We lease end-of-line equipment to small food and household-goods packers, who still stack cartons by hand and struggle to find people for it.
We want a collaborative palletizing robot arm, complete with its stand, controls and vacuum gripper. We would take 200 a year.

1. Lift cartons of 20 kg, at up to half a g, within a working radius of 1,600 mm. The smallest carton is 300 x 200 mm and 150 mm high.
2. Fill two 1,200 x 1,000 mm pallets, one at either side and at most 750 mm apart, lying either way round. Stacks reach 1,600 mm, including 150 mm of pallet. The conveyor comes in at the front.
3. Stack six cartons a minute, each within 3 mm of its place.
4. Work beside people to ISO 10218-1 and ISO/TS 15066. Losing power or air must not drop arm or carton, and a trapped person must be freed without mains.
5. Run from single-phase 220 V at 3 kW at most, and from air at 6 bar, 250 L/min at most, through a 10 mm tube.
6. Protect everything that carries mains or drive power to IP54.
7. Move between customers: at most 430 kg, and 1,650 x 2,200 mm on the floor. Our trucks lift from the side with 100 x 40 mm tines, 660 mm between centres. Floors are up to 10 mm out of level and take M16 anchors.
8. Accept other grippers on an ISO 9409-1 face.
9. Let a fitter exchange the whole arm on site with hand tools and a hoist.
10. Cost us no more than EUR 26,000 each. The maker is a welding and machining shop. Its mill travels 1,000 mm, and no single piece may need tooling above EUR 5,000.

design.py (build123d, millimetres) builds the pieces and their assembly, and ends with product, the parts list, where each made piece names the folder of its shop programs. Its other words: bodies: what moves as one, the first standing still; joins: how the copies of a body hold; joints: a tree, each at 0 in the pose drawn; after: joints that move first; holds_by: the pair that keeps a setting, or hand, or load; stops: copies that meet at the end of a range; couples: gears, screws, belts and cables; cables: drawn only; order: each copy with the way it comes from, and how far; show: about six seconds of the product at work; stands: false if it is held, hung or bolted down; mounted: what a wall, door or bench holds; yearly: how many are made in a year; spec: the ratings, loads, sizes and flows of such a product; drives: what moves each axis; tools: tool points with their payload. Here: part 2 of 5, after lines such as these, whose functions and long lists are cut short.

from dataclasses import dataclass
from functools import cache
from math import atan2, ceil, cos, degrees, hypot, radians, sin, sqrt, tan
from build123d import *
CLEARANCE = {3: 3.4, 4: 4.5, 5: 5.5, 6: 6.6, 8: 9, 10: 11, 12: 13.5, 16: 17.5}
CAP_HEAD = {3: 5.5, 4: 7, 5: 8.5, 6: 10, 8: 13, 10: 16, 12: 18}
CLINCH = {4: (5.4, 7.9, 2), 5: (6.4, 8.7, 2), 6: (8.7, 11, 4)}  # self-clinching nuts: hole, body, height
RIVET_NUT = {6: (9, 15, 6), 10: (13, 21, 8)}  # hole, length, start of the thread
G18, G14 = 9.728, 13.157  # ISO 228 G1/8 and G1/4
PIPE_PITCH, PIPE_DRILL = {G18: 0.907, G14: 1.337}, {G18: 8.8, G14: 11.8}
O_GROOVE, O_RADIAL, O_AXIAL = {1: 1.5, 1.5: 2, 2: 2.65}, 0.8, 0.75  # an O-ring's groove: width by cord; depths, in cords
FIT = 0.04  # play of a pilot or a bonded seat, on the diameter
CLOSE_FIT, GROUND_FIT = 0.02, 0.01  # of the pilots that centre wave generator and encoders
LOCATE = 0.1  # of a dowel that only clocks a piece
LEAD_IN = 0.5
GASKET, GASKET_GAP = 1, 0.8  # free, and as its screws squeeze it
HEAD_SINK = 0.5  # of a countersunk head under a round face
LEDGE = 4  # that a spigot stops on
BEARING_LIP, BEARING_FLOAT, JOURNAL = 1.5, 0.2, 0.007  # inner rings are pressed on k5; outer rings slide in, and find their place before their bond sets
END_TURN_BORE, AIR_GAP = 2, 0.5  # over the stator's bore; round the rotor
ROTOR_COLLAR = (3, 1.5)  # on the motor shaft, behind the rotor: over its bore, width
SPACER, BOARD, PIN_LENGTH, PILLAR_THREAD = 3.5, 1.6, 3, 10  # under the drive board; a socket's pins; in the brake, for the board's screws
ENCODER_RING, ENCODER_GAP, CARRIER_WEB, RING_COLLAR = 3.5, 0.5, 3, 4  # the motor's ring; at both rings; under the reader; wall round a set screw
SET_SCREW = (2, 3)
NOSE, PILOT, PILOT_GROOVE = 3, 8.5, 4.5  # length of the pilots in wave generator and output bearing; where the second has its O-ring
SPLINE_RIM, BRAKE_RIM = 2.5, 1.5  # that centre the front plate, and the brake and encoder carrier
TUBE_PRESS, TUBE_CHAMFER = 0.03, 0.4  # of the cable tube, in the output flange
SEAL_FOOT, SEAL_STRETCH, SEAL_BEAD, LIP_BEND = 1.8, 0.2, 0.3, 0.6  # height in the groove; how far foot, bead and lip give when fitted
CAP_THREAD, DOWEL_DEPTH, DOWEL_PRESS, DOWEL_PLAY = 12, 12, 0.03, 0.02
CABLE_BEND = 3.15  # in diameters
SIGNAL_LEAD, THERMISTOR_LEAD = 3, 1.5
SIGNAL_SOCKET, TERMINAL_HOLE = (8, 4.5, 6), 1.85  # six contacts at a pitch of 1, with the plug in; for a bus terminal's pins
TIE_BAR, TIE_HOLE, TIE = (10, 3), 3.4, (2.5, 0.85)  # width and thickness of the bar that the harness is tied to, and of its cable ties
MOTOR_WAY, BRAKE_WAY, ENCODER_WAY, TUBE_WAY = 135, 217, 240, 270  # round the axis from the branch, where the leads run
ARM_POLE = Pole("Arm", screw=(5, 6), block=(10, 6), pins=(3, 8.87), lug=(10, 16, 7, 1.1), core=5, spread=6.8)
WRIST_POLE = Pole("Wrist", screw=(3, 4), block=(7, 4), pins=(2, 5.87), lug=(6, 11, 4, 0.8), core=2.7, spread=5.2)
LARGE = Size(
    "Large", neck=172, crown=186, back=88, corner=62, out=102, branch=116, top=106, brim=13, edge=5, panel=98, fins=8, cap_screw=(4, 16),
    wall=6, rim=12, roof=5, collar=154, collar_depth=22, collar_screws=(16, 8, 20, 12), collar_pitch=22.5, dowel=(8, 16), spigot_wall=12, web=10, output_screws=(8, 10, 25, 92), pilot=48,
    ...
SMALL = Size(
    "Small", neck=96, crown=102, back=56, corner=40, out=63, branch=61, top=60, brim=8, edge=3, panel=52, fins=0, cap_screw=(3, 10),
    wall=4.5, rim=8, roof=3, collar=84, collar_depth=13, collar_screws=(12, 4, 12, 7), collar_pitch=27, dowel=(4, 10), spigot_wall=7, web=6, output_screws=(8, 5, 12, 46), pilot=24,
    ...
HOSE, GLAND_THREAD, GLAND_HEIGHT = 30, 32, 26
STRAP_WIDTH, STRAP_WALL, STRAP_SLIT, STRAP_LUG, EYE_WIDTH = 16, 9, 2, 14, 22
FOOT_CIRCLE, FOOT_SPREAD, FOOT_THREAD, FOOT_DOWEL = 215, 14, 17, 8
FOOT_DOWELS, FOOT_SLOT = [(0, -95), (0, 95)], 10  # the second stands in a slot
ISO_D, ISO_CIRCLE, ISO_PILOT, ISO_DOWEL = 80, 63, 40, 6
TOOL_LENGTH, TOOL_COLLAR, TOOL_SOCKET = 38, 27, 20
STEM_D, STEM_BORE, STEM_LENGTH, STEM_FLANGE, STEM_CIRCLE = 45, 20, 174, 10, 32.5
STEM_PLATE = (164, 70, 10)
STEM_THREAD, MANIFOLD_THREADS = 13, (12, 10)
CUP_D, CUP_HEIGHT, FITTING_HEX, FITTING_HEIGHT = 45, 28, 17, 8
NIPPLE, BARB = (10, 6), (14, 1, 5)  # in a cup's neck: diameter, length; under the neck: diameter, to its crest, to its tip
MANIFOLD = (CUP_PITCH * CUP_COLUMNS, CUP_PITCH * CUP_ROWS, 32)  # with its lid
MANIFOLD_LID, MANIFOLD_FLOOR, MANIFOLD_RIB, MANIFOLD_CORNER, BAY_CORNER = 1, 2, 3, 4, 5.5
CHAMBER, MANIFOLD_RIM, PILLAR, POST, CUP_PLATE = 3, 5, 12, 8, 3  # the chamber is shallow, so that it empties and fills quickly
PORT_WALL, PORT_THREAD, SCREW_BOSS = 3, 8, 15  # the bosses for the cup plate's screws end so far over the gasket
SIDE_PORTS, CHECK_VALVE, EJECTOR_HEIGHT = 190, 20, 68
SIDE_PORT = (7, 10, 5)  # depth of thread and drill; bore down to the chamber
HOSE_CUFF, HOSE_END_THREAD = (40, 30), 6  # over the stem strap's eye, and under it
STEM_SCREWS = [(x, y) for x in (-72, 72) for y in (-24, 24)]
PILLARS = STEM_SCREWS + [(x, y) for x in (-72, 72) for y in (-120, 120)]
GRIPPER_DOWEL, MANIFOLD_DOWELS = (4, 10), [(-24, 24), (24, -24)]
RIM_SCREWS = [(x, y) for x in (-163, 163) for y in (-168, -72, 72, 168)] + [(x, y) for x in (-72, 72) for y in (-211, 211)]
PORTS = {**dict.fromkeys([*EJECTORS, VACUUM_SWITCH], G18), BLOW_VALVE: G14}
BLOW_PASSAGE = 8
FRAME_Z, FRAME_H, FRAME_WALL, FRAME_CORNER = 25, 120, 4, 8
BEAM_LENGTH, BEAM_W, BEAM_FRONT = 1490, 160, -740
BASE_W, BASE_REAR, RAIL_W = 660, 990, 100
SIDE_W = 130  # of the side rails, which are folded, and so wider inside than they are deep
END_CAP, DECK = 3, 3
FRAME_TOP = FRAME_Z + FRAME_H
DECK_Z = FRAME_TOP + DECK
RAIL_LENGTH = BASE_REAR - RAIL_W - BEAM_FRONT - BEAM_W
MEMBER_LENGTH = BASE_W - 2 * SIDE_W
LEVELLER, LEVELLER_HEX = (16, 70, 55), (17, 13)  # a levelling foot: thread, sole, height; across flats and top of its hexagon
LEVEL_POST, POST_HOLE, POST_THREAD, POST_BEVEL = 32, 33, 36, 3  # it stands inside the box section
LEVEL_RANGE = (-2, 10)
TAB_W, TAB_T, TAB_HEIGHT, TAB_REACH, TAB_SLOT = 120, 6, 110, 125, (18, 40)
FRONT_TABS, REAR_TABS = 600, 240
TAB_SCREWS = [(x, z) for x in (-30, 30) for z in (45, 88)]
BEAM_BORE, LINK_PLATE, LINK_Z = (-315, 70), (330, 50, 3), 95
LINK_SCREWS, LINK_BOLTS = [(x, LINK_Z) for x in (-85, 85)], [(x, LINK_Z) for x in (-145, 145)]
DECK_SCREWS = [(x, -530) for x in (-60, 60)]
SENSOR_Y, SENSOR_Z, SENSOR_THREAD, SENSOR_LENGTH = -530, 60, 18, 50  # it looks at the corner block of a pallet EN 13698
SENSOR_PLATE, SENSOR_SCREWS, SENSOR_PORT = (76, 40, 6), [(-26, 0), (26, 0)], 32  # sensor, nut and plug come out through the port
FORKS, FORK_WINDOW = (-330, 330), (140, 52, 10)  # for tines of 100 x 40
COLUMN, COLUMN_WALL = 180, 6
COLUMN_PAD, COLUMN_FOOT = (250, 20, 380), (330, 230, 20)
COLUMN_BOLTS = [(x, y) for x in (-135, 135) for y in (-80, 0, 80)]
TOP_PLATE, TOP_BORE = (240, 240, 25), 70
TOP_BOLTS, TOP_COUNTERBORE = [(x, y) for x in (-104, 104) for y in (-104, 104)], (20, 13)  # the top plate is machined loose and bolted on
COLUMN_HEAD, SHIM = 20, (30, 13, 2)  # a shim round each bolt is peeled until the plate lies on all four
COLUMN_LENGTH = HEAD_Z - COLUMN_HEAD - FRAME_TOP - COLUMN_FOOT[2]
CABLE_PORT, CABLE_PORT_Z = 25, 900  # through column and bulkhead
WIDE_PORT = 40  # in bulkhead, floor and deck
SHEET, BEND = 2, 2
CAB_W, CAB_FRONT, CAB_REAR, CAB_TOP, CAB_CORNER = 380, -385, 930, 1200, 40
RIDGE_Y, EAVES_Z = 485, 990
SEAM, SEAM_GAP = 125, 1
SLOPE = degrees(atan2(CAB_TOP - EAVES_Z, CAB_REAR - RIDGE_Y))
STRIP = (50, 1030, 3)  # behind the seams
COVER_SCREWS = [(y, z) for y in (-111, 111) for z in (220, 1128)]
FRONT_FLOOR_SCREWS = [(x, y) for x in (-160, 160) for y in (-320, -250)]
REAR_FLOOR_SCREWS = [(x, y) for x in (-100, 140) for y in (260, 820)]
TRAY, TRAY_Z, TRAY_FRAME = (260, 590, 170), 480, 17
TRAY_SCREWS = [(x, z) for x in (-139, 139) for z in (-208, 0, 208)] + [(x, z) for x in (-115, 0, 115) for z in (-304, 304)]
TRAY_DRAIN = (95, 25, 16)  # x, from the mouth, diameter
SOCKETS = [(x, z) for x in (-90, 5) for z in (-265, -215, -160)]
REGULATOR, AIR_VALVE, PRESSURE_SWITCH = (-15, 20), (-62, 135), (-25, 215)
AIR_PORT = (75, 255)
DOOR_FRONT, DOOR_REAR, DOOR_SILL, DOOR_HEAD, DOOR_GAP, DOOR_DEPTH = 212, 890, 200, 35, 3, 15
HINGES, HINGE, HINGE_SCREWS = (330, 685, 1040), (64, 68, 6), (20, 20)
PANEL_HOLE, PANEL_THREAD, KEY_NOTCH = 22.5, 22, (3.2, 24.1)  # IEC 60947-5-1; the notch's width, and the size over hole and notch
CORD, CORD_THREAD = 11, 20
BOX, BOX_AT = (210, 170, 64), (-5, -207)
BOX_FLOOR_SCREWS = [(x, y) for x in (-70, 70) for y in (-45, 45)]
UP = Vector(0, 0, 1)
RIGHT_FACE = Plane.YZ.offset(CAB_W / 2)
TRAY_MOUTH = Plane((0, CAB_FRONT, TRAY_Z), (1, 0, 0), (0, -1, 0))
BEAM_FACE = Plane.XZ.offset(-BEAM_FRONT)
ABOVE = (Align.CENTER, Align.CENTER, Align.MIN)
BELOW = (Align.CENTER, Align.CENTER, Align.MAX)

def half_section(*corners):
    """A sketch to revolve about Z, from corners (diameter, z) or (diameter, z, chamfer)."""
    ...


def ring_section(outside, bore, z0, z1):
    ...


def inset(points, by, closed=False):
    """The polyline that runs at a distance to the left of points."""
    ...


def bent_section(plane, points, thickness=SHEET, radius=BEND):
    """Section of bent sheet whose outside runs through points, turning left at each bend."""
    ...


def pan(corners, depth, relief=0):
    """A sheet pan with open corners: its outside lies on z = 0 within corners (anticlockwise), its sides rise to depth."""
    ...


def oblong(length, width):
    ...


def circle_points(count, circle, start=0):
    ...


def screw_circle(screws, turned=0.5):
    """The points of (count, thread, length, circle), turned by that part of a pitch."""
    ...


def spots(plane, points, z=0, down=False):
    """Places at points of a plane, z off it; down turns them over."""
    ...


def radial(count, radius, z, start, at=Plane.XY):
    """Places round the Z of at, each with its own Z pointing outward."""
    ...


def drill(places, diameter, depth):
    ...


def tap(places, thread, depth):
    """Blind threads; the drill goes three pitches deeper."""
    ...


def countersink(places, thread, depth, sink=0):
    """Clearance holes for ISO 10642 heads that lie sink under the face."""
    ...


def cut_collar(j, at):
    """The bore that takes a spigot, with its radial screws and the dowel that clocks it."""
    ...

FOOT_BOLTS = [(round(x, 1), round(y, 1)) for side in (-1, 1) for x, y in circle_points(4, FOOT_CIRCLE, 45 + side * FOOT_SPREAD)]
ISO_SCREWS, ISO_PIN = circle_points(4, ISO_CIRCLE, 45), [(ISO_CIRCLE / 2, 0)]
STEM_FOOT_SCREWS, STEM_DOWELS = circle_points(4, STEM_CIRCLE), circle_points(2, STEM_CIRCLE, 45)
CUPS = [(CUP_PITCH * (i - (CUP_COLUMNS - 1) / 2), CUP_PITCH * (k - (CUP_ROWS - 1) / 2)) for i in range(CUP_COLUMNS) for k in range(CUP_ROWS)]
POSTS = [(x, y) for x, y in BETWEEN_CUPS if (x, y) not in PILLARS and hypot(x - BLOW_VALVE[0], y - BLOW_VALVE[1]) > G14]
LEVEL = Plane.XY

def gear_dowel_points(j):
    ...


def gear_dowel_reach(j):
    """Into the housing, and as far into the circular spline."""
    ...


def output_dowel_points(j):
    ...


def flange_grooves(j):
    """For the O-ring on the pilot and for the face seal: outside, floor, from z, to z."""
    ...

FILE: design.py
def seal_corners(j):
    """Round the face seal, from the top of its bore: the foot, the bead that seals in the collar, and the lip."""
    _, floor, low, high = flange_grooves(j)[1]
    bore, foot, bead = floor - 2 * SEAL_STRETCH, floor + 2 * SEAL_FOOT, j.collar + 2 * SEAL_BEAD
    tip, z = (j.gear + j.neck) / 2 + LEAD_IN, j.z_out + LIP_BEND
    return [(bore, high), (bore, low), (foot, low), (bead, low + 0.8), (bead, low + 1.2), (foot, low + 2), (foot, high - 1.5), (tip + 0.6, z - 0.9), (tip, z), (bead, high)]


@cache
def make_face_seal(j):
    """It is stretched into the output flange's groove and turns with it; its greased lip wipes the housing's end. Drawn free."""
    with BuildPart() as part:
        revolve(half_section(*seal_corners(j)), Axis.Z)
    return part.part


@cache
def make_cable_tube(j):
    """Ground all along, for the press fit, the lip seal and the output encoder."""
    outside, bore, (front, rear) = j.tube[0] + TUBE_PRESS, j.tube[1], j.z_tube
    with BuildPart() as part:
        revolve(half_section((bore, front), (outside, front, TUBE_CHAMFER), (outside, rear, TUBE_CHAMFER), (bore, rear)), Axis.Z)
    return part.part


def plate_groove(j):
    """For the O-ring on the circular spline, inside the gear's screws: outside, bore, from z, to z."""
    bore, cord = j.plate_ring
    return bore + 2 * O_GROOVE[cord], bore, j.z_gear, j.z_gear + O_AXIAL * cord


@cache
def make_front_plate(j):
    """It is centred in the circular spline, and centres the motor."""
    outside, hub, seat, end = j.register - CLOSE_FIT, j.stator[0], j.front[2] + CLOSE_FIT, j.z_front + j.front[3]
    with BuildPart() as part:
        revolve(half_section(
            (j.seal[0], j.z_gear, LEAD_IN), (outside, j.z_gear, LEAD_IN), (outside, j.z_plate, LEAD_IN), (hub, j.z_plate), (hub, j.z_plate + 3, LEAD_IN),
            (j.boss, j.z_plate + 3), (j.boss, end, LEAD_IN), (seat, end, LEAD_IN), (seat, j.z_front), (j.front[1] + 5, j.z_front),
            (j.front[1] + 5, j.z_gear + j.seal[1]), (j.seal[0], j.z_gear + j.seal[1])), Axis.Z)
        revolve(ring_section(*plate_groove(j)), Axis.Z, mode=Mode.SUBTRACT)
        drill(spots(LEVEL, screw_circle(j.gear_screws), j.z_plate), CLEARANCE[j.gear_screws[1]], j.plate)
        drill(spots(LEVEL, gear_dowel_points(j), j.z_plate), j.gear_dowel[0] + LOCATE, j.plate)
    return part.part


def lead_window(j, z):
    """Open to the rear and the side: the motor's cores and plug pass it upright, and are bent outward in the housing."""
    width, start = j.window
    with BuildSketch(Plane.XY.offset(z).rotated((0, 0, MOTOR_WAY))) as window:
        with Locations((start, 0)):
            RectangleRounded(j.sleeve / 2 - start + 8, width, 3.5, align=(Align.MIN, Align.CENTER))
    return window.sketch


@cache
def make_motor_sleeve(j):
    """It has room in the housing, so that the front plate alone centres it."""
    bore, stack_end, seat = j.stator[0] + FIT, j.z_stack_end, j.rear[2] + CLOSE_FIT
    lip, floor, rim = j.rear[2] - 3, j.z_rear + j.rear[3] + BEARING_FLOAT, j.z_brake + BRAKE_RIM
    with BuildPart() as part:
        revolve(half_section(
            (bore, j.z_plate, LEAD_IN), (j.gear - 0.2, j.z_plate, LEAD_IN), (j.gear - 0.2, j.z_seat, LEAD_IN), (j.sleeve - 0.1, j.z_seat), (j.sleeve - 0.1, rim, LEAD_IN),
            (j.brake[0] + FIT, rim, 0.3), (j.brake[0] + FIT, j.z_brake), (lip, j.z_brake, 0.3), (lip, floor), (seat, floor), (seat, j.z_rear, LEAD_IN),
            (j.stator[0] - 3, j.z_rear), (j.stator[0] - 3, stack_end), (bore, stack_end)), Axis.Z)
        drill(spots(LEVEL, screw_circle(j.gear_screws), j.z_seat), CLEARANCE[j.gear_screws[1]], j.flange)
        drill(spots(LEVEL, gear_dowel_points(j), j.z_seat), j.gear_dowel[0] - DOWEL_PRESS, j.flange)
        drill(spots(LEVEL, screw_circle(j.brake_screws), j.z_brake), j.brake_screws[1], j.z_brake - j.z_rear)
        extrude(lead_window(j, j.z_window), amount=rim - j.z_window, mode=Mode.SUBTRACT)
    return part.part


def brake_hub(j, z, play=0):
    """The square that carries the brake disc."""
    with BuildSketch(Plane.XY.offset(z)) as hub:
        Rectangle(j.square + play, j.square + play)
        Circle((j.rear[1] - 0.5 + play) / 2, mode=Mode.INTERSECT)
    return hub.sketch


def cam_web(j):
    """Thickness of the wave generator under its screws."""
    return j.cam_screws[2] - 2 * j.cam_screws[1] + 1


def abutment(bearing):
    """The shaft's shoulder, which meets the inner ring only."""
    _, bore, outside, _ = bearing
    return bore + min(3.5, round(0.3 * (outside - bore), 1))


@cache
def make_motor_shaft(j):
    """The rotor slides on from the front, and is bonded on its seat against the collar."""
    front, rear, bore, seat, collar = j.front[1], j.rear[1], j.bore, j.rotor[0] - FIT, j.rotor[0] + ROTOR_COLLAR[0]
    seat_start, collar_end = j.z_stack_end - j.rotor[1], j.z_stack_end + ROTOR_COLLAR[1]
    journal_end, hub_start, hub_end = j.z_front + j.front[3], j.z_rear + j.rear[3] + 0.5, j.z_tail - ENCODER_RING
    with BuildPart() as part:
        revolve(half_section(
            (bore, j.z_cam - NOSE), (j.nose - GROUND_FIT, j.z_cam - NOSE, 0.3), (j.nose - GROUND_FIT, j.z_cam), (front + JOURNAL, j.z_cam, LEAD_IN), (front + JOURNAL, journal_end),
            (abutment(j.front), journal_end), (abutment(j.front), seat_start), (seat, seat_start, LEAD_IN), (seat, j.z_stack_end),
            (collar, j.z_stack_end), (collar, collar_end, 0.3), (abutment(j.rear), collar_end),
            (abutment(j.rear), j.z_rear), (rear + JOURNAL, j.z_rear), (rear + JOURNAL, hub_start), (rear - 0.5, j.z_brake), (rear - 0.5, hub_end),
            (j.tail - CLOSE_FIT, hub_end), (j.tail - CLOSE_FIT, j.z_tail, 0.3), (bore, j.z_tail, 0.3)), Axis.Z)
        with BuildSketch(Plane.XY.offset(j.z_brake)):
            Circle(rear)
            Rectangle(j.square, j.square, mode=Mode.SUBTRACT)
        extrude(amount=hub_end - j.z_brake, mode=Mode.SUBTRACT)
        tap(spots(LEVEL, screw_circle(j.cam_screws), j.z_cam, down=True), j.cam_screws[1], 2 * j.cam_screws[1] + 1)
    return part.part


def pillar_points(j):
    return screw_circle(j.brake_screws, 0.75)


def carrier_hub(j):
    return j.ring_bearing[2] + 4


def read_head(j):
    """Place and diameter of the window through which the reader sees the motor's ring."""
    return circle_points(1, (j.ring + carrier_hub(j)) / 2, ENCODER_WAY), (j.ring - carrier_hub(j)) / 2 - 1.5


@cache
def make_encoder_carrier(j):
    """It is centred on the brake and clocked by the heads of the brake's screws; it holds the reader, and the bearing of output ring and cable tube."""
    pilot, outside, seat, hub = j.brake[0] + FIT, j.brake[0] + 3, j.ring_bearing[2] + CLOSE_FIT, carrier_hub(j) - FIT
    rim, top, lip = j.z_pillars - BRAKE_RIM, j.z_reader + BOARD, j.ring_bearing[2] - 2.5
    with BuildPart() as part:
        revolve(half_section(
            (pilot, rim, 0.3), (outside, rim, 0.3), (outside, j.z_reader, LEAD_IN), (hub, j.z_reader), (hub, top, 0.3), (seat, top, 0.3), (seat, j.z_ring_bearing),
            (lip, j.z_ring_bearing), (lip, j.z_web), (j.ring + 2, j.z_web), (j.ring + 2, j.z_pillars), (pilot, j.z_pillars)), Axis.Z)
        drill(spots(LEVEL, pillar_points(j), j.z_reader), CLEARANCE[3], j.z_reader - j.z_pillars)
        drill(spots(LEVEL, screw_circle(j.brake_screws), j.z_reader), CAP_HEAD[j.brake_screws[1]] + 0.5, j.z_reader - j.z_pillars)
        drill(spots(LEVEL, read_head(j)[0], j.z_reader), read_head(j)[1], CARRIER_WEB)
    return part.part


def board_flat(j):
    """From the axis to the board's flat, which lets the harness by."""
    return round(j.board * 0.43)


def motor_riser(j):
    """From the axis, where the motor's cores rise past the board."""
    return j.board / 2 + 1 + j.motor_core


def bus_ports(j):
    """Where the harness ends on the board, with X toward the cable: from the branch, and from the cable tube."""
    z, branch = j.z_board + BOARD, j.drop - ceil(CABLE_BEND * max(j.poles[0].core, SIGNAL_LEAD))
    return [Pos(branch, 0, z), Rot(0, 0, TUBE_WAY) * Location((j.lugs_at, 0, z), (0, 0, 180))]


def terminal_spots(j):
    """Two poles at each port."""
    return [(pole, port * Pos(-pole.lug[1], side * pole.spread)) for pole, port in zip(j.poles, bus_ports(j)) for side in (-1, 1)]


def signal_spots(j):
    """Between the barrels of the lugs."""
    return [port * Pos(pole.block[0] / 2 - pole.lug[1] + SIGNAL_SOCKET[0] / 2 + 2.6, 0) for pole, port in zip(j.poles, bus_ports(j))]


def terminal_pins(pole):
    count, span = pole.pins
    row = [span * (k / (count - 1) - 0.5) for k in range(count)]
    return [(x, y) for x in row for y in row]


def motor_mouth(j):
    return int(motor_riser(j) - CABLE_BEND * j.motor_core)


def motor_spot(j):
    """The mouth of the motor's plug, X toward the cable. No pin stands over the output ring."""
    return Rot(0, 0, MOTOR_WAY) * Pos(motor_mouth(j), 0, j.z_board + BOARD)


def motor_pins(j):
    length, width = j.motor_plug[:2]
    return [(-0.4 * length, k * width / 3) for k in (-1, 0, 1)]


@cache
def make_drive_board(j):
    """Underside on z = 0."""
    with BuildPart() as part:
        with BuildSketch():
            Circle(j.board / 2)
            with Locations((board_flat(j), 0)):
                Rectangle(j.board, j.board, align=(Align.MIN, Align.CENTER), mode=Mode.SUBTRACT)
            Circle(j.tube[0] / 2 + RING_COLLAR + 1, mode=Mode.SUBTRACT)
        extrude(amount=BOARD)
        drill(spots(LEVEL, pillar_points(j), BOARD), 3.2, BOARD)
        drill(spots(Plane(motor_spot(j)), motor_pins(j), -j.z_board), j.motor_plug[3], BOARD)
        drill([pin for pole, spot in terminal_spots(j) for pin in spots(Plane(spot), terminal_pins(pole), -j.z_board)], TERMINAL_HOLE, BOARD)
        if under_screws := [spot * Pos(0, 0, -j.z_board) for pole, spot in terminal_spots(j) if pole == WRIST_POLE]:
            drill(under_screws, 3.2, BOARD)
    return part.part


TIE_POSTS = [(x, y) for x, y in pillar_points(LARGE) if y < 0]
TIE_SPACER = ARM_POLE.height - ARM_POLE.core / 2 - TIE_BAR[1]
AT_TIE_BAR = Pos(0, TIE_POSTS[0][1], LARGE.z_board + BOARD + TIE_SPACER)
AT_TIES = [AT_TIE_BAR * Pos(k * ARM_POLE.spread, 0) for k in (-1, 0, 1)]
TIE_BAR_LENGTH = round(2 * abs(TIE_POSTS[0][0])) + 7
TIE_BAR_SCREWS, TIE_BAR_HOLES = [(x, 0) for x, _ in TIE_POSTS], [((k - 1.5) * ARM_POLE.spread, 0) for k in range(4)]


@cache
def make_tie_bar():
    """On two of a large board's pillars: the lines from the cable tube are tied to it, so that no twist or pull reaches their terminals."""
    with BuildPart() as part:
        Box(TIE_BAR_LENGTH, *TIE_BAR, align=ABOVE)
        drill(spots(LEVEL, TIE_BAR_SCREWS, TIE_BAR[1]), CLEARANCE[3], TIE_BAR[1])
        drill(spots(LEVEL, TIE_BAR_HOLES, TIE_BAR[1]), TIE_HOLE, TIE_BAR[1])
    return part.part


# Bought parts of a joint


@cache
def make_cable_tie():
    """Through two holes of the tie bar, whose underside is z = 0, and over one line; its head is left off."""
    (width, band), d, top = TIE, ARM_POLE.core, TIE_BAR[1] + ARM_POLE.core
    with BuildPart() as part:
        with BuildSketch(Plane.XZ):
            for more, mode in ((band, Mode.ADD), (0, Mode.SUBTRACT)):
                with BuildLine():
                    Polyline((-d / 2 - more, top - d / 2), (-d / 2 - more, -more), (d / 2 + more, -more), (d / 2 + more, top - d / 2))
                    ThreePointArc((d / 2 + more, top - d / 2), (0, top + more), (-d / 2 - more, top - d / 2))
                make_face(mode=mode)
        extrude(amount=width / 2, both=True)
    return part.part


def make_lead_sleeve():
    """It brings the signal lead to a core's size under its tie."""
    return make_ring(ARM_POLE.core, SIGNAL_LEAD, -TIE_BAR[0] / 2, TIE_BAR[0] / 2)


@cache
def make_terminal(pole):
    """It stands on z = 0; its pins end inside the board."""
    side, height = pole.block
    with BuildPart() as part:
        Box(side, side, height, align=ABOVE)
        drill([Pos(0, 0, height)], pole.screw[0], height - 0.3)
        with Locations(*terminal_pins(pole)):
            Box(side - pole.pins[1], side - pole.pins[1], BOARD - 0.1, align=BELOW)
    return part.part


@cache
def make_lug(pole):
    """Its ring lies on z = 0, and the core leaves along X."""
    ring, reach, barrel, thickness = pole.lug
    with BuildPart() as part:
        with BuildSketch():
            Circle(ring / 2)
            Rectangle(reach, 0.7 * barrel, align=(Align.MIN, Align.CENTER))
            Circle(pole.screw[0] / 2 + 0.15, mode=Mode.SUBTRACT)
        extrude(amount=thickness)
        with BuildSketch(Plane.YZ.offset(reach)):
            with Locations((0, barrel / 2)):
                RectangleRounded(barrel, barrel, 0.4 * barrel)
                Circle(barrel / 2 - thickness - 0.1, mode=Mode.SUBTRACT)
        extrude(amount=ring / 2 + 3 - reach)
    return part.part


@cache
def make_signal_socket():
    """With its latched plug in; it stands on z = 0. The lead ends in its top, where the six wires fan out."""
    length, _, height = SIGNAL_SOCKET
    with BuildPart() as part:
        Box(*SIGNAL_SOCKET, align=ABOVE)
        drill(spots(Plane.YZ, [(0, height)], length / 2), SIGNAL_LEAD, length - 1)
    return part.part


@cache
def make_motor_socket(j):
    """With its latched plug in; it stands on z = 0, the cores leave at x = 0."""
    length, width, height, pin = j.motor_plug
    with BuildPart() as part:
        with Locations((-2, 0)):
            Box(length - 2, width + 2, j.plug_height + height / 2 + 0.3, align=(Align.MAX, Align.CENTER, Align.MIN))
        chamfer(part.edges().filter_by(Axis.X).group_by(Axis.Z)[-1].sort_by(Axis.Y)[0], 1.5)
        with BuildSketch(Plane.YZ):
            with Locations((0, j.plug_height)):
                SlotOverall(width, height)
        extrude(amount=-2)
        with Locations(*motor_pins(j)):
            Cylinder(pin / 2 - 0.1, PIN_LENGTH, align=BELOW)
    return part.part


@cache
def make_output_bearing_outer(j):
    middle, thread = j.z_race, j.gear_screws[1]
    roller, skirt = j.race_width / 5, max(j.race, j.cup[0]) + 4
    with BuildPart() as part:
        revolve(half_section(
            (j.race + 0.1, j.z_out + 1), (j.gear - FIT, j.z_out + 1), (j.gear - FIT, j.z_spline, LEAD_IN), (skirt, j.z_spline), (skirt, j.z_cup - 1), (j.race + 0.1, j.z_cup - 1),
            (j.race + 0.1, middle + roller), (j.race + 0.1 + 2 * roller, middle), (j.race + 0.1, middle - roller)), Axis.Z)
        drill(spots(LEVEL, screw_circle(j.gear_screws), j.z_spline), CLEARANCE[thread], j.out)
        drill(spots(LEVEL, screw_circle(j.gear_screws), j.z_head), CAP_HEAD[thread] + 0.5, j.out)
    return part.part


@cache
def make_output_bearing_inner(j):
    middle, roller = j.z_race, j.race_width / 5
    with BuildPart() as part:
        revolve(half_section(
            (j.pilot, j.z_out, 1), (j.race, j.z_out), (j.race, middle - roller), (j.race + 2 * roller, middle),
            (j.race, middle + roller), (j.race, j.z_cup), (j.pilot, j.z_cup)), Axis.Z)
        drill(spots(LEVEL, screw_circle(j.output_screws), j.z_out, down=True), j.output_screws[1], j.race_width - 2)
        drill(spots(LEVEL, output_dowel_points(j), j.z_out, down=True), j.dowel[0] + DOWEL_PLAY, j.dowel[1] - j.web + 1)
    return part.part


@cache
def make_circular_spline(j):
    bore, rim = j.cup[0] + 0.2, j.z_gear + SPLINE_RIM
    with BuildPart() as part:
        revolve(half_section((bore, j.z_spline), (j.gear - FIT, j.z_spline), (j.gear - FIT, rim, 0.3), (j.register, rim, 0.3), (j.register, j.z_gear), (bore, j.z_gear)), Axis.Z)
        drill(spots(LEVEL, screw_circle(j.gear_screws), j.z_gear), CLEARANCE[j.gear_screws[1]], j.spline)
        drill(spots(LEVEL, gear_dowel_points(j), j.z_gear), j.gear_dowel[0] + LOCATE, gear_dowel_reach(j) + 1)
    return part.part


@cache
def make_flexspline(j):
    cup, boss = j.cup[0], j.pilot + 16
    with BuildPart() as part:
        revolve(half_section(
            (j.pilot, j.z_cup), (boss, j.z_cup), (boss, j.z_cup + 1), (cup, j.z_cup + 1, 0.5), (cup, j.z_cam),
            (cup - 2, j.z_cam), (cup - 2, j.z_cup + 2), (boss, j.z_cup + 2), (boss, j.z_cup + 3), (j.pilot, j.z_cup + 3)), Axis.Z)
    return part.part


@cache
def make_wave_generator(j):
    """It is laid on the motor shaft's face with flange sealant."""
    cam, front = j.cup[0] - 2.2, j.z_cam - cam_web(j)
    with BuildPart() as part:
        revolve(half_section((j.nose, j.z_cam, 0.3), (j.nose, front), (cam * 0.7, front), (cam * 0.7, j.z_spline), (cam, j.z_spline, LEAD_IN), (cam, j.z_cam)), Axis.Z)
        drill(spots(LEVEL, screw_circle(j.cam_screws), j.z_cam), CLEARANCE[j.cam_screws[1]], cam_web(j))
    return part.part


@cache
def make_stator(j):
    """A ring motor of many poles, with a coil round each tooth and so with short end turns."""
    outside, bore, _, turns = j.stator
    a, b, inside = j.z_stack, j.z_stack_end, bore + END_TURN_BORE
    with BuildPart() as part:
        revolve(half_section(
            (bore, a), (inside, a), (inside, a - turns, 1), (outside - 5, a - turns, 1), (outside - 5, a), (outside, a), (outside, b),
            (outside - 5, b), (outside - 5, b + turns, 1), (inside, b + turns, 1), (inside, b), (bore, b)), Axis.Z)
    return part.part


@cache
def make_ring(outside, bore, z0, z1):
    """Rotors, bearing rings, seals and spacers."""
    with BuildPart() as part:
        revolve(ring_section(outside, bore, z0, z1), Axis.Z)
    return part.part


def make_rotor(j):
    return make_ring(j.stator[1] - 2 * AIR_GAP, j.rotor[0], j.z_stack, j.z_stack_end)


def make_bearing_ring(bearing, outer):
    """It stands on z = 0."""
    _, bore, outside, width = bearing
    middle = bore + 0.32 * (outside - bore)
    return make_ring(*((outside, middle + 0.4) if outer else (middle, bore)), 0, width)


def make_shaft_seal(j):
    return make_ring(j.seal[0] + 0.2, j.front[1], j.z_gear, j.z_gear + j.seal[1])


@cache
def make_o_ring(bore, cord):
    """Drawn free."""
    with BuildPart() as part:
        Torus((bore + cord) / 2, cord / 2)
    return part.part


def make_tube_seal(j):
    """In the wave generator, on the cable tube: it keeps the grease out of the motor shaft's bore."""
    return make_ring(j.nose + 0.2, j.tube[0], j.z_cam - NOSE - j.tube_seal, j.z_cam - NOSE)


def set_screw_spots(j, out=SET_SCREW[1]):
    """Toward the housing's low back, and that far off the motor shaft and the cable tube."""
    motor, output = (j.tail - CLOSE_FIT, j.z_tail - ENCODER_RING / 2), (j.tube[0] + TUBE_PRESS, j.z_tube[1] - RING_COLLAR / 2)
    return [radial(1, diameter / 2 + out, z, 180)[0] for diameter, z in (motor, output)]


@cache
def make_motor_encoder(j):
    """It lies on the shoulder of the brake's square."""
    with BuildPart() as part:
        revolve(ring_section(j.ring, j.tail, j.z_tail - ENCODER_RING, j.z_tail), Axis.Z)
        drill(set_screw_spots(j, (j.ring - j.tail) / 2 + 1)[:1], SET_SCREW[0] + 0.4, (j.ring - j.tail) / 2 + 1 - RING_COLLAR)
        drill(set_screw_spots(j, RING_COLLAR)[:1], SET_SCREW[0], RING_COLLAR + 1)
    return part.part


@cache
def make_output_encoder(j):
    """Its shoulder on the carrier's bearing sets the gap to the reader."""
    bore, hub, collar = j.tube[0] + TUBE_PRESS + CLOSE_FIT, j.ring_bearing[1] + JOURNAL, j.tube[0] + 2 * RING_COLLAR
    shoulder, track, back = j.z_ring_bearing + j.ring_bearing[3], j.z_reader + BOARD + ENCODER_GAP, j.z_tube[1] - RING_COLLAR
    with BuildPart() as part:
        revolve(half_section(
            (bore, j.z_ring_bearing, 0.3), (hub, j.z_ring_bearing, 0.3), (hub, shoulder), (abutment(j.ring_bearing), shoulder), (abutment(j.ring_bearing), track + 0.5),
            (carrier_hub(j), track + 0.5), (carrier_hub(j), track), (j.ring, track), (j.ring, back), (collar, back), (collar, j.z_tube[1], 0.3), (bore, j.z_tube[1])), Axis.Z)
        drill(set_screw_spots(j, RING_COLLAR)[1:], SET_SCREW[0], RING_COLLAR + 1)
    return part.part


def make_spacer(length=SPACER):
    return make_ring(6, 3.2, 0, length)


@cache
def make_encoder_reader(j):
    """On the carrier's hub, with its lower head in the carrier's window."""
    points, window = read_head(j)
    with BuildPart() as part:
        revolve(ring_section(j.brake_screws[3] + 9, carrier_hub(j), j.z_reader, j.z_reader + BOARD), Axis.Z)
        with Locations(*spots(LEVEL, points, j.z_reader)):
            Cylinder(window / 2 - 0.25, CARRIER_WEB, align=BELOW)
        drill(spots(LEVEL, pillar_points(j), j.z_reader + BOARD), 3.2, BOARD)
    return part.part

@cache
def make_brake(j):
    outside, length = j.brake
    bore, room, z = j.rear[1] + 2, j.brake_screws[3] - 7, j.z_brake
    with BuildPart() as part:
        revolve(half_section((bore, z), (outside, z), (outside, z + length, LEAD_IN), (bore, z + length), (bore, z + 5.2), (room, z + 5.2), (room, z + 1.8), (bore, z + 1.8)), Axis.Z)
        drill(spots(LEVEL, screw_circle(j.brake_screws), j.z_pillars), CLEARANCE[j.brake_screws[1]], length)
        drill(spots(LEVEL, pillar_points(j), j.z_pillars), 3, PILLAR_THREAD)
    return part.part


@cache
def make_brake_disc(j):
    with BuildPart() as part:
        revolve(ring_section(j.brake_screws[3] - 9, 0, j.z_brake + 2, j.z_brake + 5), Axis.Z)
        extrude(brake_hub(j, j.z_brake, 0.06), amount=j.brake[1], mode=Mode.SUBTRACT)
    return part.part


@cache
def make_grommet(j):
    """It lines the bore of the cable tube; z = 0 at the mouth."""
    bore = j.tube[1]
    with BuildPart() as part:
        revolve(half_section((bore - 1, -2), (bore, -2), (bore, 0), (bore + 2, 0), (bore + 2, 1, 0.3), (bore - 1, 1, 0.5)), Axis.Z)
    return part.part


# ---------------------------------------------------------------- tool flange and gripper

AT_TOOL_SOCKET = radial(1, SMALL.neck / 2, -TOOL_SOCKET, -30)


@cache
def make_tool_flange():
    """Z = 0 at the collar's mouth; the face is ISO 9409-1-63-4-M6."""
    j, z = SMALL, -TOOL_LENGTH
    room, floor = j.collar - 2 * LEDGE, 2 - TOOL_COLLAR
    with BuildPart() as part:
        revolve(half_section(
            (room, 0), (room, floor), (STEM_BORE, floor), (STEM_BORE, z + 6), (ISO_PILOT, z + 6), (ISO_PILOT, z, LEAD_IN), (ISO_D, z, LEAD_IN),
            (ISO_D, -TOOL_COLLAR - 4), (j.neck, -TOOL_COLLAR, 1), (j.neck, 0, LEAD_IN)), Axis.Z)
        cut_collar(j, LEVEL)
        drill(spots(LEVEL, ISO_SCREWS, z, down=True), 6, floor - z)
        drill(spots(LEVEL, ISO_PIN, z, down=True), ISO_DOWEL + DOWEL_PLAY, 7)
        drill(AT_TOOL_SOCKET, 8, (j.neck - room) / 2 + 1)
    return part.part


@cache
def make_stem():
    """Z = 0 on the tool flange."""
    with BuildPart() as part:
        revolve(half_section(
            (STEM_BORE, 4), (ISO_PILOT - FIT, 4, LEAD_IN), (ISO_PILOT - FIT, 0), (ISO_D, 0, LEAD_IN), (ISO_D, -STEM_FLANGE, LEAD_IN), (STEM_D, -STEM_FLANGE, 2),
            (STEM_D, -STEM_LENGTH, LEAD_IN), (STEM_BORE, -STEM_LENGTH)), Axis.Z)
        drill(spots(LEVEL, ISO_SCREWS), CLEARANCE[6], STEM_FLANGE)
        drill(spots(LEVEL, ISO_PIN), ISO_DOWEL - DOWEL_PRESS, STEM_FLANGE)
        tap(spots(LEVEL, STEM_FOOT_SCREWS, -STEM_LENGTH, down=True), 6, STEM_THREAD)
        drill(spots(LEVEL, STEM_DOWELS, -STEM_LENGTH, down=True), GRIPPER_DOWEL[0] + LOCATE, GRIPPER_DOWEL[1] / 2)
    return part.part


@cache
def make_stem_plate():
    with BuildPart() as part:
        Box(*STEM_PLATE, align=ABOVE)
        drill(spots(LEVEL, STEM_SCREWS, STEM_PLATE[2]), CLEARANCE[6], STEM_PLATE[2])
        countersink(spots(LEVEL, STEM_FOOT_SCREWS, down=True), 6, STEM_PLATE[2], HEAD_SINK)
        drill(spots(LEVEL, STEM_DOWELS + MANIFOLD_DOWELS, STEM_PLATE[2]), GRIPPER_DOWEL[0] - DOWEL_PRESS, STEM_PLATE[2])
    return part.part


def manifold_outline(z):
    with BuildSketch(Plane.XY.offset(z)) as outline:
        RectangleRounded(*MANIFOLD[:2], MANIFOLD_CORNER)
    return outline.sketch


def manifold_chamber(z):
    with BuildSketch(Plane.XY.offset(z)) as chamber:
        Rectangle(MANIFOLD[0] - 2 * MANIFOLD_RIM, MANIFOLD[1] - 2 * MANIFOLD_RIM)
        with Locations(*RIM_SCREWS):
            Circle(MANIFOLD_RIM, mode=Mode.SUBTRACT)
        fillet(chamber.edges().filter_by(GeomType.LINE).vertices(), BAY_CORNER)
        with Locations(*PILLARS):
            Circle(PILLAR / 2, mode=Mode.SUBTRACT)
        with Locations(*POSTS):
            Circle(POST / 2, mode=Mode.SUBTRACT)
    return chamber.sketch


AT_SIDE_PORTS = [Location((side * MANIFOLD[0] / 2, y, -MANIFOLD[2] / 2), (0, 90 * side, 0)) for side in (-1, 1) for y in (-SIDE_PORTS, SIDE_PORTS)]
SIDE_BORES = [(side * (MANIFOLD[0] / 2 - SIDE_PORT[0] - 1), y) for side in (-1, 1) for y in (-SIDE_PORTS, SIDE_PORTS)]
BOSS_Z, BAY_Z = SCREW_BOSS - MANIFOLD[2], CHAMBER + MANIFOLD_FLOOR - MANIFOLD[2]


def manifold_bays(z):
    """The dry rooms between rim, ribs and bosses at that height; the ribs cross at the stem plate's screws."""
    length, width = (size - 2 * MANIFOLD_RIB for size in MANIFOLD[:2])
    bosses = [(STEM_SCREWS, PILLAR), (MANIFOLD_DOWELS, POST), (SIDE_BORES, G18 + 2 * PORT_WALL)] + [(RIM_SCREWS + PILLARS, POST)] * (z < BOSS_Z)
    with BuildSketch(Plane.XY.offset(z)) as bays:
        Rectangle(length, width)
        with Locations(*{(x, 0) for x, _ in STEM_SCREWS}):
            Rectangle(MANIFOLD_RIB, width, mode=Mode.SUBTRACT)
        with Locations(*{(0, y) for _, y in STEM_SCREWS}):
            Rectangle(length, MANIFOLD_RIB, mode=Mode.SUBTRACT)
        for points, diameter in bosses:
            with Locations(*points):
                Circle(diameter / 2, mode=Mode.SUBTRACT)
        for amount in (-BAY_CORNER, BAY_CORNER):
            offset(amount=amount)
        for point, thread in PORTS.items():
            with Locations(point):
                Circle(thread / 2 + PORT_WALL, mode=Mode.SUBTRACT)
    return bays.sketch


@cache
def make_manifold():
    """One shallow vacuum chamber, open below, under ribbed bays that the lid closes; z = 0 on the lid."""
    height, (thread, core, bore) = MANIFOLD[2], SIDE_PORT
    with BuildPart() as part:
        extrude(manifold_outline(-height), amount=height - MANIFOLD_LID)
        extrude(manifold_chamber(-height), amount=CHAMBER, mode=Mode.SUBTRACT)
        for z in (BOSS_Z, BAY_Z):
            extrude(manifold_bays(z), amount=-z, dir=UP, mode=Mode.SUBTRACT)
        tap(spots(LEVEL, STEM_SCREWS, -MANIFOLD_LID), 6, MANIFOLD_THREADS[0])
        tap(spots(LEVEL, RIM_SCREWS + PILLARS, -height, down=True), 4, MANIFOLD_THREADS[1])
        for point, port in PORTS.items():
            drill(spots(LEVEL, [point]), port, PORT_THREAD + 2)
            drill(spots(LEVEL, [point]), PIPE_DRILL[port], height)
        drill(AT_SIDE_PORTS, G18, thread)
        drill(AT_SIDE_PORTS, PIPE_DRILL[G18], core)
        drill(spots(LEVEL, SIDE_BORES, -height, down=True), bore, height / 2)
        drill(spots(LEVEL, MANIFOLD_DOWELS), GRIPPER_DOWEL[0] + LOCATE, GRIPPER_DOWEL[1] / 2)
    return part.part


@cache
def make_manifold_lid():
    """It is bonded on rim, ribs and bosses; z = 0 on its top."""
    with BuildPart() as part:
        extrude(manifold_outline(0), amount=-MANIFOLD_LID)
        drill(spots(LEVEL, STEM_SCREWS), CLEARANCE[6], MANIFOLD_LID)
        drill(spots(LEVEL, MANIFOLD_DOWELS), CLEARANCE[GRIPPER_DOWEL[0]], MANIFOLD_LID)
        for point, port in PORTS.items():
            drill(spots(LEVEL, [point]), round(port) + 0.5, MANIFOLD_LID)
    return part.part


@cache
def make_manifold_gasket():
    """A sheet under rim, pillars and posts, open over each cup."""
    with BuildPart() as part:
        extrude(manifold_outline(0), amount=GASKET)
        drill(spots(LEVEL, RIM_SCREWS + PILLARS, GASKET), CLEARANCE[4], GASKET)
        drill(spots(LEVEL, CUPS, GASKET), 16, GASKET)
    return part.part


@cache
def make_cup_plate():
    with BuildPart() as part:
        extrude(manifold_outline(0), amount=CUP_PLATE)
        drill(spots(LEVEL, RIM_SCREWS + PILLARS, CUP_PLATE), CLEARANCE[4], CUP_PLATE)
        drill(spots(LEVEL, CUPS, CUP_PLATE), G18, CUP_PLATE)
    return part.part


@cache
def make_cup_fitting():
    """G1/8 into the plate at z = 0, nipple below; the cup is pushed over the barb, and hangs on it."""
    neck = -FITTING_HEIGHT - NIPPLE[1]
    crest, tip = neck - BARB[1], neck - BARB[2]
    with BuildPart() as part:
        revolve(half_section((4, 5), (G18, 5), (G18, 0), (NIPPLE[0], 0), (NIPPLE[0], neck), (BARB[0], crest), (NIPPLE[0] - 2 * LEAD_IN, tip), (4, tip)), Axis.Z)
        with BuildSketch():
            RegularPolygon(FITTING_HEX / 2, 6, major_radius=False)
            Circle(4, mode=Mode.SUBTRACT)
        extrude(amount=-FITTING_HEIGHT)
    return part.part


@cache
def make_cup():
    """A bellows cup of one and a half folds; z = 0 at its neck."""
    with BuildPart() as part:
        revolve(half_section(
            (9.6, 0), (24, 0), (26, -5), (CUP_D - 1, -10), (CUP_D - 1, -13), (29, -18), (CUP_D, 1 - CUP_HEIGHT), (CUP_D, -CUP_HEIGHT),
            (CUP_D - 4, -CUP_HEIGHT), (23, -18), (CUP_D - 8, -11.5), (9.6, -6)), Axis.Z)
    return part.part


def threaded_stub(thread=G18, passage=5):
    """The stub under an air unit; it is set with thread sealant."""
    revolve(ring_section(thread, passage, -PORT_THREAD, 0), Axis.Z)


@cache
def make_check_valve():
    """It shuts the manifold off when its ejector stops."""
    with BuildPart() as part:
        threaded_stub()
        with BuildSketch():
            RegularPolygon(FITTING_HEX / 2, 6, major_radius=False)
            Circle(2.5, mode=Mode.SUBTRACT)
        extrude(amount=CHECK_VALVE)
        drill([Pos(0, 0, CHECK_VALVE)], G18, PORT_THREAD + 1)
    return part.part


@cache
def make_ejector():
    """It stands on its vacuum port; air comes in on top."""
    with BuildPart() as part:
        threaded_stub()
        revolve(half_section((5, 0), (18, 0), (18, 4), (26, 4), (26, 52, 2), (16, 52), (16, EJECTOR_HEIGHT, 1), (5, EJECTOR_HEIGHT)), Axis.Z)
        with BuildSketch(Plane.XY.offset(10)):
            RectangleRounded(28, 28, 3)
            Circle(2.5, mode=Mode.SUBTRACT)
        extrude(amount=36)
    return part.part


@cache
def make_port_plug():
    with BuildPart() as part:
        revolve(half_section((0, -MANIFOLD_RIM), (G18, -MANIFOLD_RIM), (G18, 0), (14, 0), (14, 2, LEAD_IN), (0, 2)), Axis.Z)
        hex_socket(5, 2, 4)
    return part.part


@cache
def make_blow_valve():
    """Shut by its spring. Air on its port on top opens it to the room, and blows on into the chamber; its inlet filter lies on the manifold."""
    with BuildPart() as part:
        threaded_stub(G14, BLOW_PASSAGE)
        revolve(half_section((BLOW_PASSAGE, 0), (30, 0), (30, 60, 2), (16, 60), (16, 78, 1), (4, 78), (4, 55), (BLOW_PASSAGE, 55)), Axis.Z)
        with BuildSketch(Plane.YZ.offset(-30)):
            with Locations((-22, 20)):
                Circle(12)
        extrude(amount=100)
    return part.part


@cache
def make_vacuum_switch():
    with BuildPart() as part:
        threaded_stub()
        with BuildSketch():
            RectangleRounded(30, 30, 3)
        extrude(amount=38)
    return part.part


def make_hose_end():
    """Its cuff stands on the stem strap's eye, whose underside is z = 0; it shares the hose's air out between the ejectors."""
    cuff, height = HOSE_CUFF
    with BuildPart() as part:
        revolve(half_section(
            (0, -HOSE_END_THREAD), (GLAND_THREAD, -HOSE_END_THREAD, LEAD_IN), (GLAND_THREAD, EYE_WIDTH), (cuff, EYE_WIDTH), (cuff, EYE_WIDTH + height, 2), (0, EYE_WIDTH + height)), Axis.Z)
    return part.part


@cache
def make_tool_socket():
    with BuildPart() as part:
        revolve(half_section((0, -9), (8, -9), (8, 0), (11, 0), (11, 3), (8, 3), (8, 10), (0, 10)), Axis.Z)
    return part.part

# ---------------------------------------------------------------- base and column; cross beam and rear member in the station's coordinates

FRAME_MIDDLE = FRAME_Z + FRAME_H / 2
BEAM_Y, REAR_MEMBER_Y = BEAM_FRONT + BEAM_W / 2, BASE_REAR - RAIL_W / 2
RAIL_X, MEMBER_Y = (BASE_W - SIDE_W) / 2, (COLUMN_PAD[0] + RAIL_W) / 2
BASE_REAR_FACE = Plane((0, BASE_REAR, 0), (-1, 0, 0), (0, 1, 0))


def box_section(plane, width, height, wall=FRAME_WALL, corner=FRAME_CORNER):
    with BuildSketch(plane) as section:
        RectangleRounded(width, height, corner)
        RectangleRounded(width - 2 * wall, height - 2 * wall, corner - wall, mode=Mode.SUBTRACT)
    return section.sketch


def tab_holes(spread):
    return [(side * spread + x, z) for side in (-1, 1) for x, z in TAB_SCREWS]


def leveller_spots(spread, y):
    """Under the frame."""
    return spots(LEVEL, [(-spread, y), (spread, y)], FRAME_Z, down=True)


def make_cross_beam():
    with BuildPart() as part:
        extrude(box_section(Plane.YZ.shift_origin((0, BEAM_Y, FRAME_MIDDLE)), BEAM_W, FRAME_H), amount=BEAM_LENGTH / 2 - END_CAP, both=True)
        drill(spots(BEAM_FACE, tab_holes(FRONT_TABS) + LINK_BOLTS), RIVET_NUT[10][0], FRAME_WALL)
        drill(spots(BEAM_FACE, LINK_SCREWS), RIVET_NUT[6][0], FRAME_WALL)
        drill(spots(BEAM_FACE, [BEAM_BORE]), WIDE_PORT, FRAME_WALL)
        drill(leveller_spots(FRONT_TABS, BEAM_Y), POST_HOLE, FRAME_WALL)
    return part.part


def make_rear_member():
    with BuildPart() as part:
        extrude(box_section(Plane.YZ.shift_origin((0, REAR_MEMBER_Y, FRAME_MIDDLE)), RAIL_W, FRAME_H), amount=BASE_W / 2 - END_CAP, both=True)
        drill(spots(BASE_REAR_FACE, tab_holes(REAR_TABS)), RIVET_NUT[10][0], FRAME_WALL)
        drill(leveller_spots(REAR_TABS, REAR_MEMBER_Y), POST_HOLE, FRAME_WALL)
    return part.part


RAIL_START = BEAM_FRONT + BEAM_W
RAIL_SENSOR = [Plane((side * SIDE_W / 2, SENSOR_Y - RAIL_START, SENSOR_Z - FRAME_MIDDLE), (0, side, 0), (side, 0, 0)).location for side in (-1, 1)]
RAIL_SENSOR_SCREWS = [spot for port in RAIL_SENSOR for spot in spots(Plane(port), SENSOR_SCREWS)]
RAIL_LEVELLER = spots(LEVEL, [(0, -RAIL_START)], -FRAME_H / 2, down=True)


def make_side_rail():
    """A folded channel, open below, along Y from its front end; it serves on either side, with the sensor's plate on one wall and the lead through the other."""
    x, z = SIDE_W / 2, FRAME_H / 2
    with BuildPart() as part:
        extrude(bent_section(Plane.XZ, [(x, -z), (x, z), (-x, z), (-x, -z)], FRAME_WALL, FRAME_CORNER - FRAME_WALL), amount=RAIL_LENGTH, dir=(0, 1, 0))
        with BuildSketch(Plane.YZ):
            with Locations(*[(y - RAIL_START, 0) for y in FORKS]):
                RectangleRounded(*FORK_WINDOW)
        extrude(amount=x, both=True, mode=Mode.SUBTRACT)
        drill(RAIL_SENSOR, SENSOR_PORT, FRAME_WALL)
        drill(RAIL_SENSOR_SCREWS, RIVET_NUT[6][0], FRAME_WALL)
    return part.part


def make_rail_floor():
    """Welded in between the side rail's walls, it closes the box."""
    with BuildPart() as part:
        with Locations((0, RAIL_LENGTH / 2, -FRAME_H / 2)):
            Box(SIDE_W - 2 * FRAME_WALL, RAIL_LENGTH, FRAME_WALL, align=ABOVE)
        drill(RAIL_LEVELLER, LEVEL_POST + 2 * LOCATE, FRAME_WALL)
    return part.part


def both_walls(width, z):
    """Places on both sides of a box section, along Y."""
    return spots(Plane.XZ, [(0, z)], width / 2) + spots(Plane.XZ, [(0, z)], -width / 2, down=True)


MEMBER_PORT_Z = 15
MEMBER_PORTS = both_walls(RAIL_W, MEMBER_PORT_Z)


def make_cross_member():
    with BuildPart() as part:
        extrude(box_section(Plane.YZ, RAIL_W, FRAME_H), amount=MEMBER_LENGTH / 2, both=True)
        drill(MEMBER_PORTS, CABLE_PORT, FRAME_WALL)
    return part.part


def make_end_cap(width):
    with BuildPart() as part:
        with BuildSketch():
            RectangleRounded(width, FRAME_H, FRAME_CORNER)
        extrude(amount=END_CAP)
    return part.part


def make_levelling_post():
    """It bears on the section's top wall; its bevel is welded into the bottom wall and dressed flush, at z = 0."""
    height = FRAME_H - FRAME_WALL
    with BuildPart() as part:
        revolve(half_section((0, 0), (LEVEL_POST, 0, POST_BEVEL), (LEVEL_POST, height), (0, height)), Axis.Z)
        tap(spots(LEVEL, [(0, 0)], down=True), LEVELLER[0], POST_THREAD)
    return part.part


def make_leveller():
    """Under the frame there is room for one spanner on its hexagon and another on its lock nut."""
    (thread, sole, height), (across, neck) = LEVELLER, LEVELLER_HEX
    with BuildPart() as part:
        revolve(half_section((0, 0), (sole, 0), (sole, 4, 1), (thread, 4), (thread, height, 1), (0, height)), Axis.Z)
        with BuildSketch():
            RegularPolygon(across / 2, 6, major_radius=False)
        extrude(amount=neck)
    return part.part


def make_sensor_plate():
    """Z = 0 on its outer face."""
    with BuildPart() as part:
        Box(*SENSOR_PLATE, align=BELOW)
        drill([Pos()], SENSOR_THREAD, SENSOR_PLATE[2])
        countersink(spots(LEVEL, SENSOR_SCREWS), 6, SENSOR_PLATE[2])
    return part.part


def make_column_pad():
    with BuildPart() as part:
        Box(COLUMN_PAD[2], *COLUMN_PAD[:2], align=BELOW)
        drill(spots(LEVEL, COLUMN_BOLTS), 12, COLUMN_PAD[1])
    return part.part


DECK_PORT = (60, 600)


def make_deck():
    front = BEAM_FRONT + BEAM_W
    with BuildPart() as part:
        with BuildSketch():
            with Locations((0, (front + BASE_REAR) / 2)):
                RectangleRounded(BASE_W - 6, BASE_REAR - front - 6, 4)
            RectangleRounded(COLUMN_FOOT[0] + 10, COLUMN_FOOT[1] + 10, 5, mode=Mode.SUBTRACT)
        extrude(amount=DECK)
        drill(spots(LEVEL, FRONT_FLOOR_SCREWS + REAR_FLOOR_SCREWS + DECK_SCREWS, DECK), CLINCH[6][0], DECK)
        drill(spots(LEVEL, [DECK_PORT], DECK), WIDE_PORT, DECK)
    return part.part


TAB_FACE = Plane.XZ.offset(TAB_T)


def make_anchor_tab():
    """Its back lies on y = 0, its foot on the floor toward -Y; its slot takes an M16 anchor, and those for its screws follow the levelling."""
    with BuildPart() as part:
        extrude(bent_section(Plane.YZ, [(-TAB_REACH, 0), (0, 0), (0, TAB_HEIGHT)], TAB_T, 8), amount=TAB_W / 2, both=True)
        with BuildSketch(TAB_FACE):
            with Locations(*[(x, z + sum(LEVEL_RANGE) / 2) for x, z in TAB_SCREWS]):
                SlotCenterToCenter(LEVEL_RANGE[1] - LEVEL_RANGE[0], CLEARANCE[10], rotation=90)
        extrude(amount=-TAB_T, mode=Mode.SUBTRACT)
        with BuildSketch():
            with Locations((0, 42 - TAB_REACH)):
                SlotOverall(TAB_SLOT[1], TAB_SLOT[0], rotation=90)
        extrude(amount=TAB_T, mode=Mode.SUBTRACT)
    return part.part


def make_link_plate():
    """The conveyor is docked against it."""
    with BuildPart() as part:
        with BuildSketch():
            RectangleRounded(*LINK_PLATE[:2], 4)
        extrude(amount=LINK_PLATE[2])
        for points, thread in ((LINK_SCREWS, 6), (LINK_BOLTS, 10)):
            drill(spots(LEVEL, [(x, 0) for x, _ in points], LINK_PLATE[2]), CLEARANCE[thread], LINK_PLATE[2])
    return part.part


def make_column_foot():
    with BuildPart() as part:
        Box(*COLUMN_FOOT, align=ABOVE)
        drill(spots(LEVEL, COLUMN_BOLTS, COLUMN_FOOT[2]), CLEARANCE[12], COLUMN_FOOT[2])
    return part.part


COLUMN_Z = FRAME_TOP + COLUMN_FOOT[2]
COLUMN_PORTS = both_walls(COLUMN, CABLE_PORT_Z - COLUMN_Z)


def make_column():
    with BuildPart() as part:
        extrude(box_section(LEVEL, COLUMN, COLUMN, COLUMN_WALL, 2 * COLUMN_WALL), amount=COLUMN_LENGTH)
        drill(COLUMN_PORTS, CABLE_PORT, COLUMN_WALL)
    return part.part


def make_column_head():
    """Z = 0 on its top."""
    with BuildPart() as part:
        Box(*TOP_PLATE[:2], COLUMN_HEAD, align=BELOW)
        drill([Pos()], TOP_BORE, COLUMN_HEAD)
        drill(spots(LEVEL, TOP_BOLTS), 12, COLUMN_HEAD)
    return part.part


def make_top_plate():
    """Z = 0 on the arm's mounting face."""
    with BuildPart() as part:
        Box(*TOP_PLATE, align=BELOW)
        drill([Pos()], TOP_BORE, TOP_PLATE[2])
        drill(spots(LEVEL, TOP_BOLTS), CLEARANCE[12], TOP_PLATE[2])
        drill(spots(LEVEL, TOP_BOLTS), *TOP_COUNTERBORE)
        tap(spots(LEVEL, FOOT_BOLTS), 10, FOOT_THREAD)
        drill(spots(LEVEL, FOOT_DOWELS), FOOT_DOWEL - DOWEL_PRESS, DOWEL_DEPTH)
    return part.part


# ---------------------------------------------------------------- cabinet

FRONT_PLAN = [
    (-CAB_W / 2, -SEAM - SEAM_GAP), (-CAB_W / 2, CAB_FRONT + CAB_CORNER), (CAB_CORNER - CAB_W / 2, CAB_FRONT),
    (CAB_W / 2 - CAB_CORNER, CAB_FRONT), (CAB_W / 2, CAB_FRONT + CAB_CORNER), (CAB_W / 2, -SEAM - SEAM_GAP),
]
ROOF_LINE = [(CAB_REAR, DECK_Z), (CAB_REAR, EAVES_Z), (RIDGE_Y, CAB_TOP), (SEAM + SEAM_GAP, CAB_TOP)]
BOX_PORT = (BOX_AT[0], BOX_AT[1] + 20)


def make_front_cover():
    with BuildPart() as part:
        extrude(bent_section(LEVEL.offset(DECK_Z), FRONT_PLAN), amount=CAB_TOP - DECK_Z, dir=UP)
        with BuildSketch(TRAY_MOUTH):
            RectangleRounded(TRAY[0] + 2, TRAY[1] + 2, 1)
        extrude(amount=-SHEET, mode=Mode.SUBTRACT)
        drill(spots(TRAY_MOUTH, TRAY_SCREWS), CLINCH[4][0], SHEET)
    return part.part


def front_plate_outline():
    """The plan inside the front cover."""
    plan = inset(FRONT_PLAN, SHEET)
    with BuildSketch() as outline:
        with BuildLine():
            FilletPolyline(*plan, radius=BEND)
            Line(plan[-1], plan[0])
        make_face()
    return outline.sketch


def make_front_lid():
    with BuildPart() as part:
        extrude(front_plate_outline(), amount=SHEET, dir=UP)
        drill(spots(Plane((*BOX_AT, SHEET)), BOX_FLOOR_SCREWS), CLINCH[4][0], SHEET)
        drill(spots(LEVEL, [BOX_PORT], SHEET), CABLE_PORT, SHEET)
    return part.part


def make_front_floor():
    with BuildPart() as part:
        extrude(front_plate_outline(), amount=SHEET, dir=UP)
        drill(spots(LEVEL, FRONT_FLOOR_SCREWS, SHEET), CLEARANCE[6], SHEET)
    return part.part


def make_backing_strip():
    """The cover's screws go into the half toward -X."""
    middle = (DECK_Z + CAB_TOP) / 2
    with BuildPart() as part:
        Box(*STRIP, align=ABOVE)
        drill(spots(LEVEL, [(y - SEAM, z - middle) for y, z in COVER_SCREWS if y > 0], STRIP[2]), CLINCH[4][0], STRIP[2])
    return part.part


def make_column_cover():
    """The right one; the left one is the same, turned."""
    with BuildPart() as part:
        extrude(bent_section(Plane.XZ, [(CAB_W / 2, DECK_Z), (CAB_W / 2, CAB_TOP), (TOP_PLATE[0] / 2 + 2, CAB_TOP)]), amount=SEAM - SEAM_GAP, both=True)
        drill(spots(RIGHT_FACE, COVER_SCREWS), CLEARANCE[4], SHEET)
    return part.part


def unit_screws(at, spread):
    """The two screws of an air unit."""
    return [(at[0] + side * spread, at[1]) for side in (-1, 1)]


REGULATOR_EARS = unit_screws((0, 17), 36)  # above the line of its ports
REGULATOR_SCREWS = [(REGULATOR[0] + x, REGULATOR[1] + y) for x, y in REGULATOR_EARS]
VALVE_SCREWS, SWITCH_SCREWS = unit_screws(AIR_VALVE, 50), unit_screws(PRESSURE_SWITCH, 26)
AIR_SCREWS = REGULATOR_SCREWS + VALVE_SCREWS + SWITCH_SCREWS


def make_air_tray():
    """Z = 0 behind its back."""
    with BuildPart() as part:
        add(pan(oblong(*TRAY[:2]), TRAY[2]))
        drill(spots(LEVEL, SOCKETS, SHEET), PANEL_HOLE, SHEET)
        drill(spots(LEVEL, [AIR_PORT], SHEET), CORD_THREAD + 0.5, SHEET)
        drill(spots(LEVEL, AIR_SCREWS, SHEET), CLINCH[4][0], SHEET)
        drill(spots(Plane.XZ, [(TRAY_DRAIN[0], TRAY[2] - TRAY_DRAIN[1])], TRAY[1] / 2), TRAY_DRAIN[2], SHEET)
    return part.part


def make_tray_frame():
    with BuildPart() as part:
        with BuildSketch():
            RectangleRounded(TRAY[0] + 2 * TRAY_FRAME, TRAY[1] + 2 * TRAY_FRAME, 4)
            RectangleRounded(TRAY[0] - 2 * SHEET, TRAY[1] - 2 * SHEET, 2, mode=Mode.SUBTRACT)
        extrude(amount=SHEET)
        drill(spots(LEVEL, TRAY_SCREWS, SHEET), CLEARANCE[4], SHEET)
    return part.part


def wall_outline():
    with BuildSketch() as outline:
        with BuildLine():
            FilletPolyline(*ROOF_LINE, radius=BEND + SHEET)
            Polyline(ROOF_LINE[-1], (ROOF_LINE[-1][0], DECK_Z), ROOF_LINE[0])
        make_face()
    return outline.sketch


def door_corners(less=0):
    """The door's opening in (y, z); its head follows the roof."""
    ridge = RIDGE_Y - DOOR_HEAD * tan(radians(SLOPE / 2))
    head = CAB_TOP - DOOR_HEAD
    opening = [(DOOR_FRONT, DOOR_SILL), (DOOR_REAR, DOOR_SILL), (DOOR_REAR, head - (DOOR_REAR - ridge) * tan(radians(SLOPE))), (ridge, head), (DOOR_FRONT, head)]
    return [(p.X, p.Y) for p in inset(opening, less, closed=True)]


HINGE_Y = DOOR_FRONT + DOOR_GAP / 2


def hinge_screws(side):
    """In the wall (side -1) or in the door (1)."""
    return [(HINGE_Y + side * HINGE_SCREWS[0], z + k * HINGE_SCREWS[1]) for z in HINGES for k in (-1, 1)]


def make_right_wall():
    """Flat, with the station's (y, z) as its (x, y)."""
    with BuildPart() as part:
        with BuildSketch():
            add(wall_outline())
            Polygon(*door_corners(), align=None, mode=Mode.SUBTRACT)
        extrude(amount=SHEET)
        drill(spots(LEVEL, hinge_screws(-1), SHEET), CLINCH[5][0], SHEET)
    return part.part
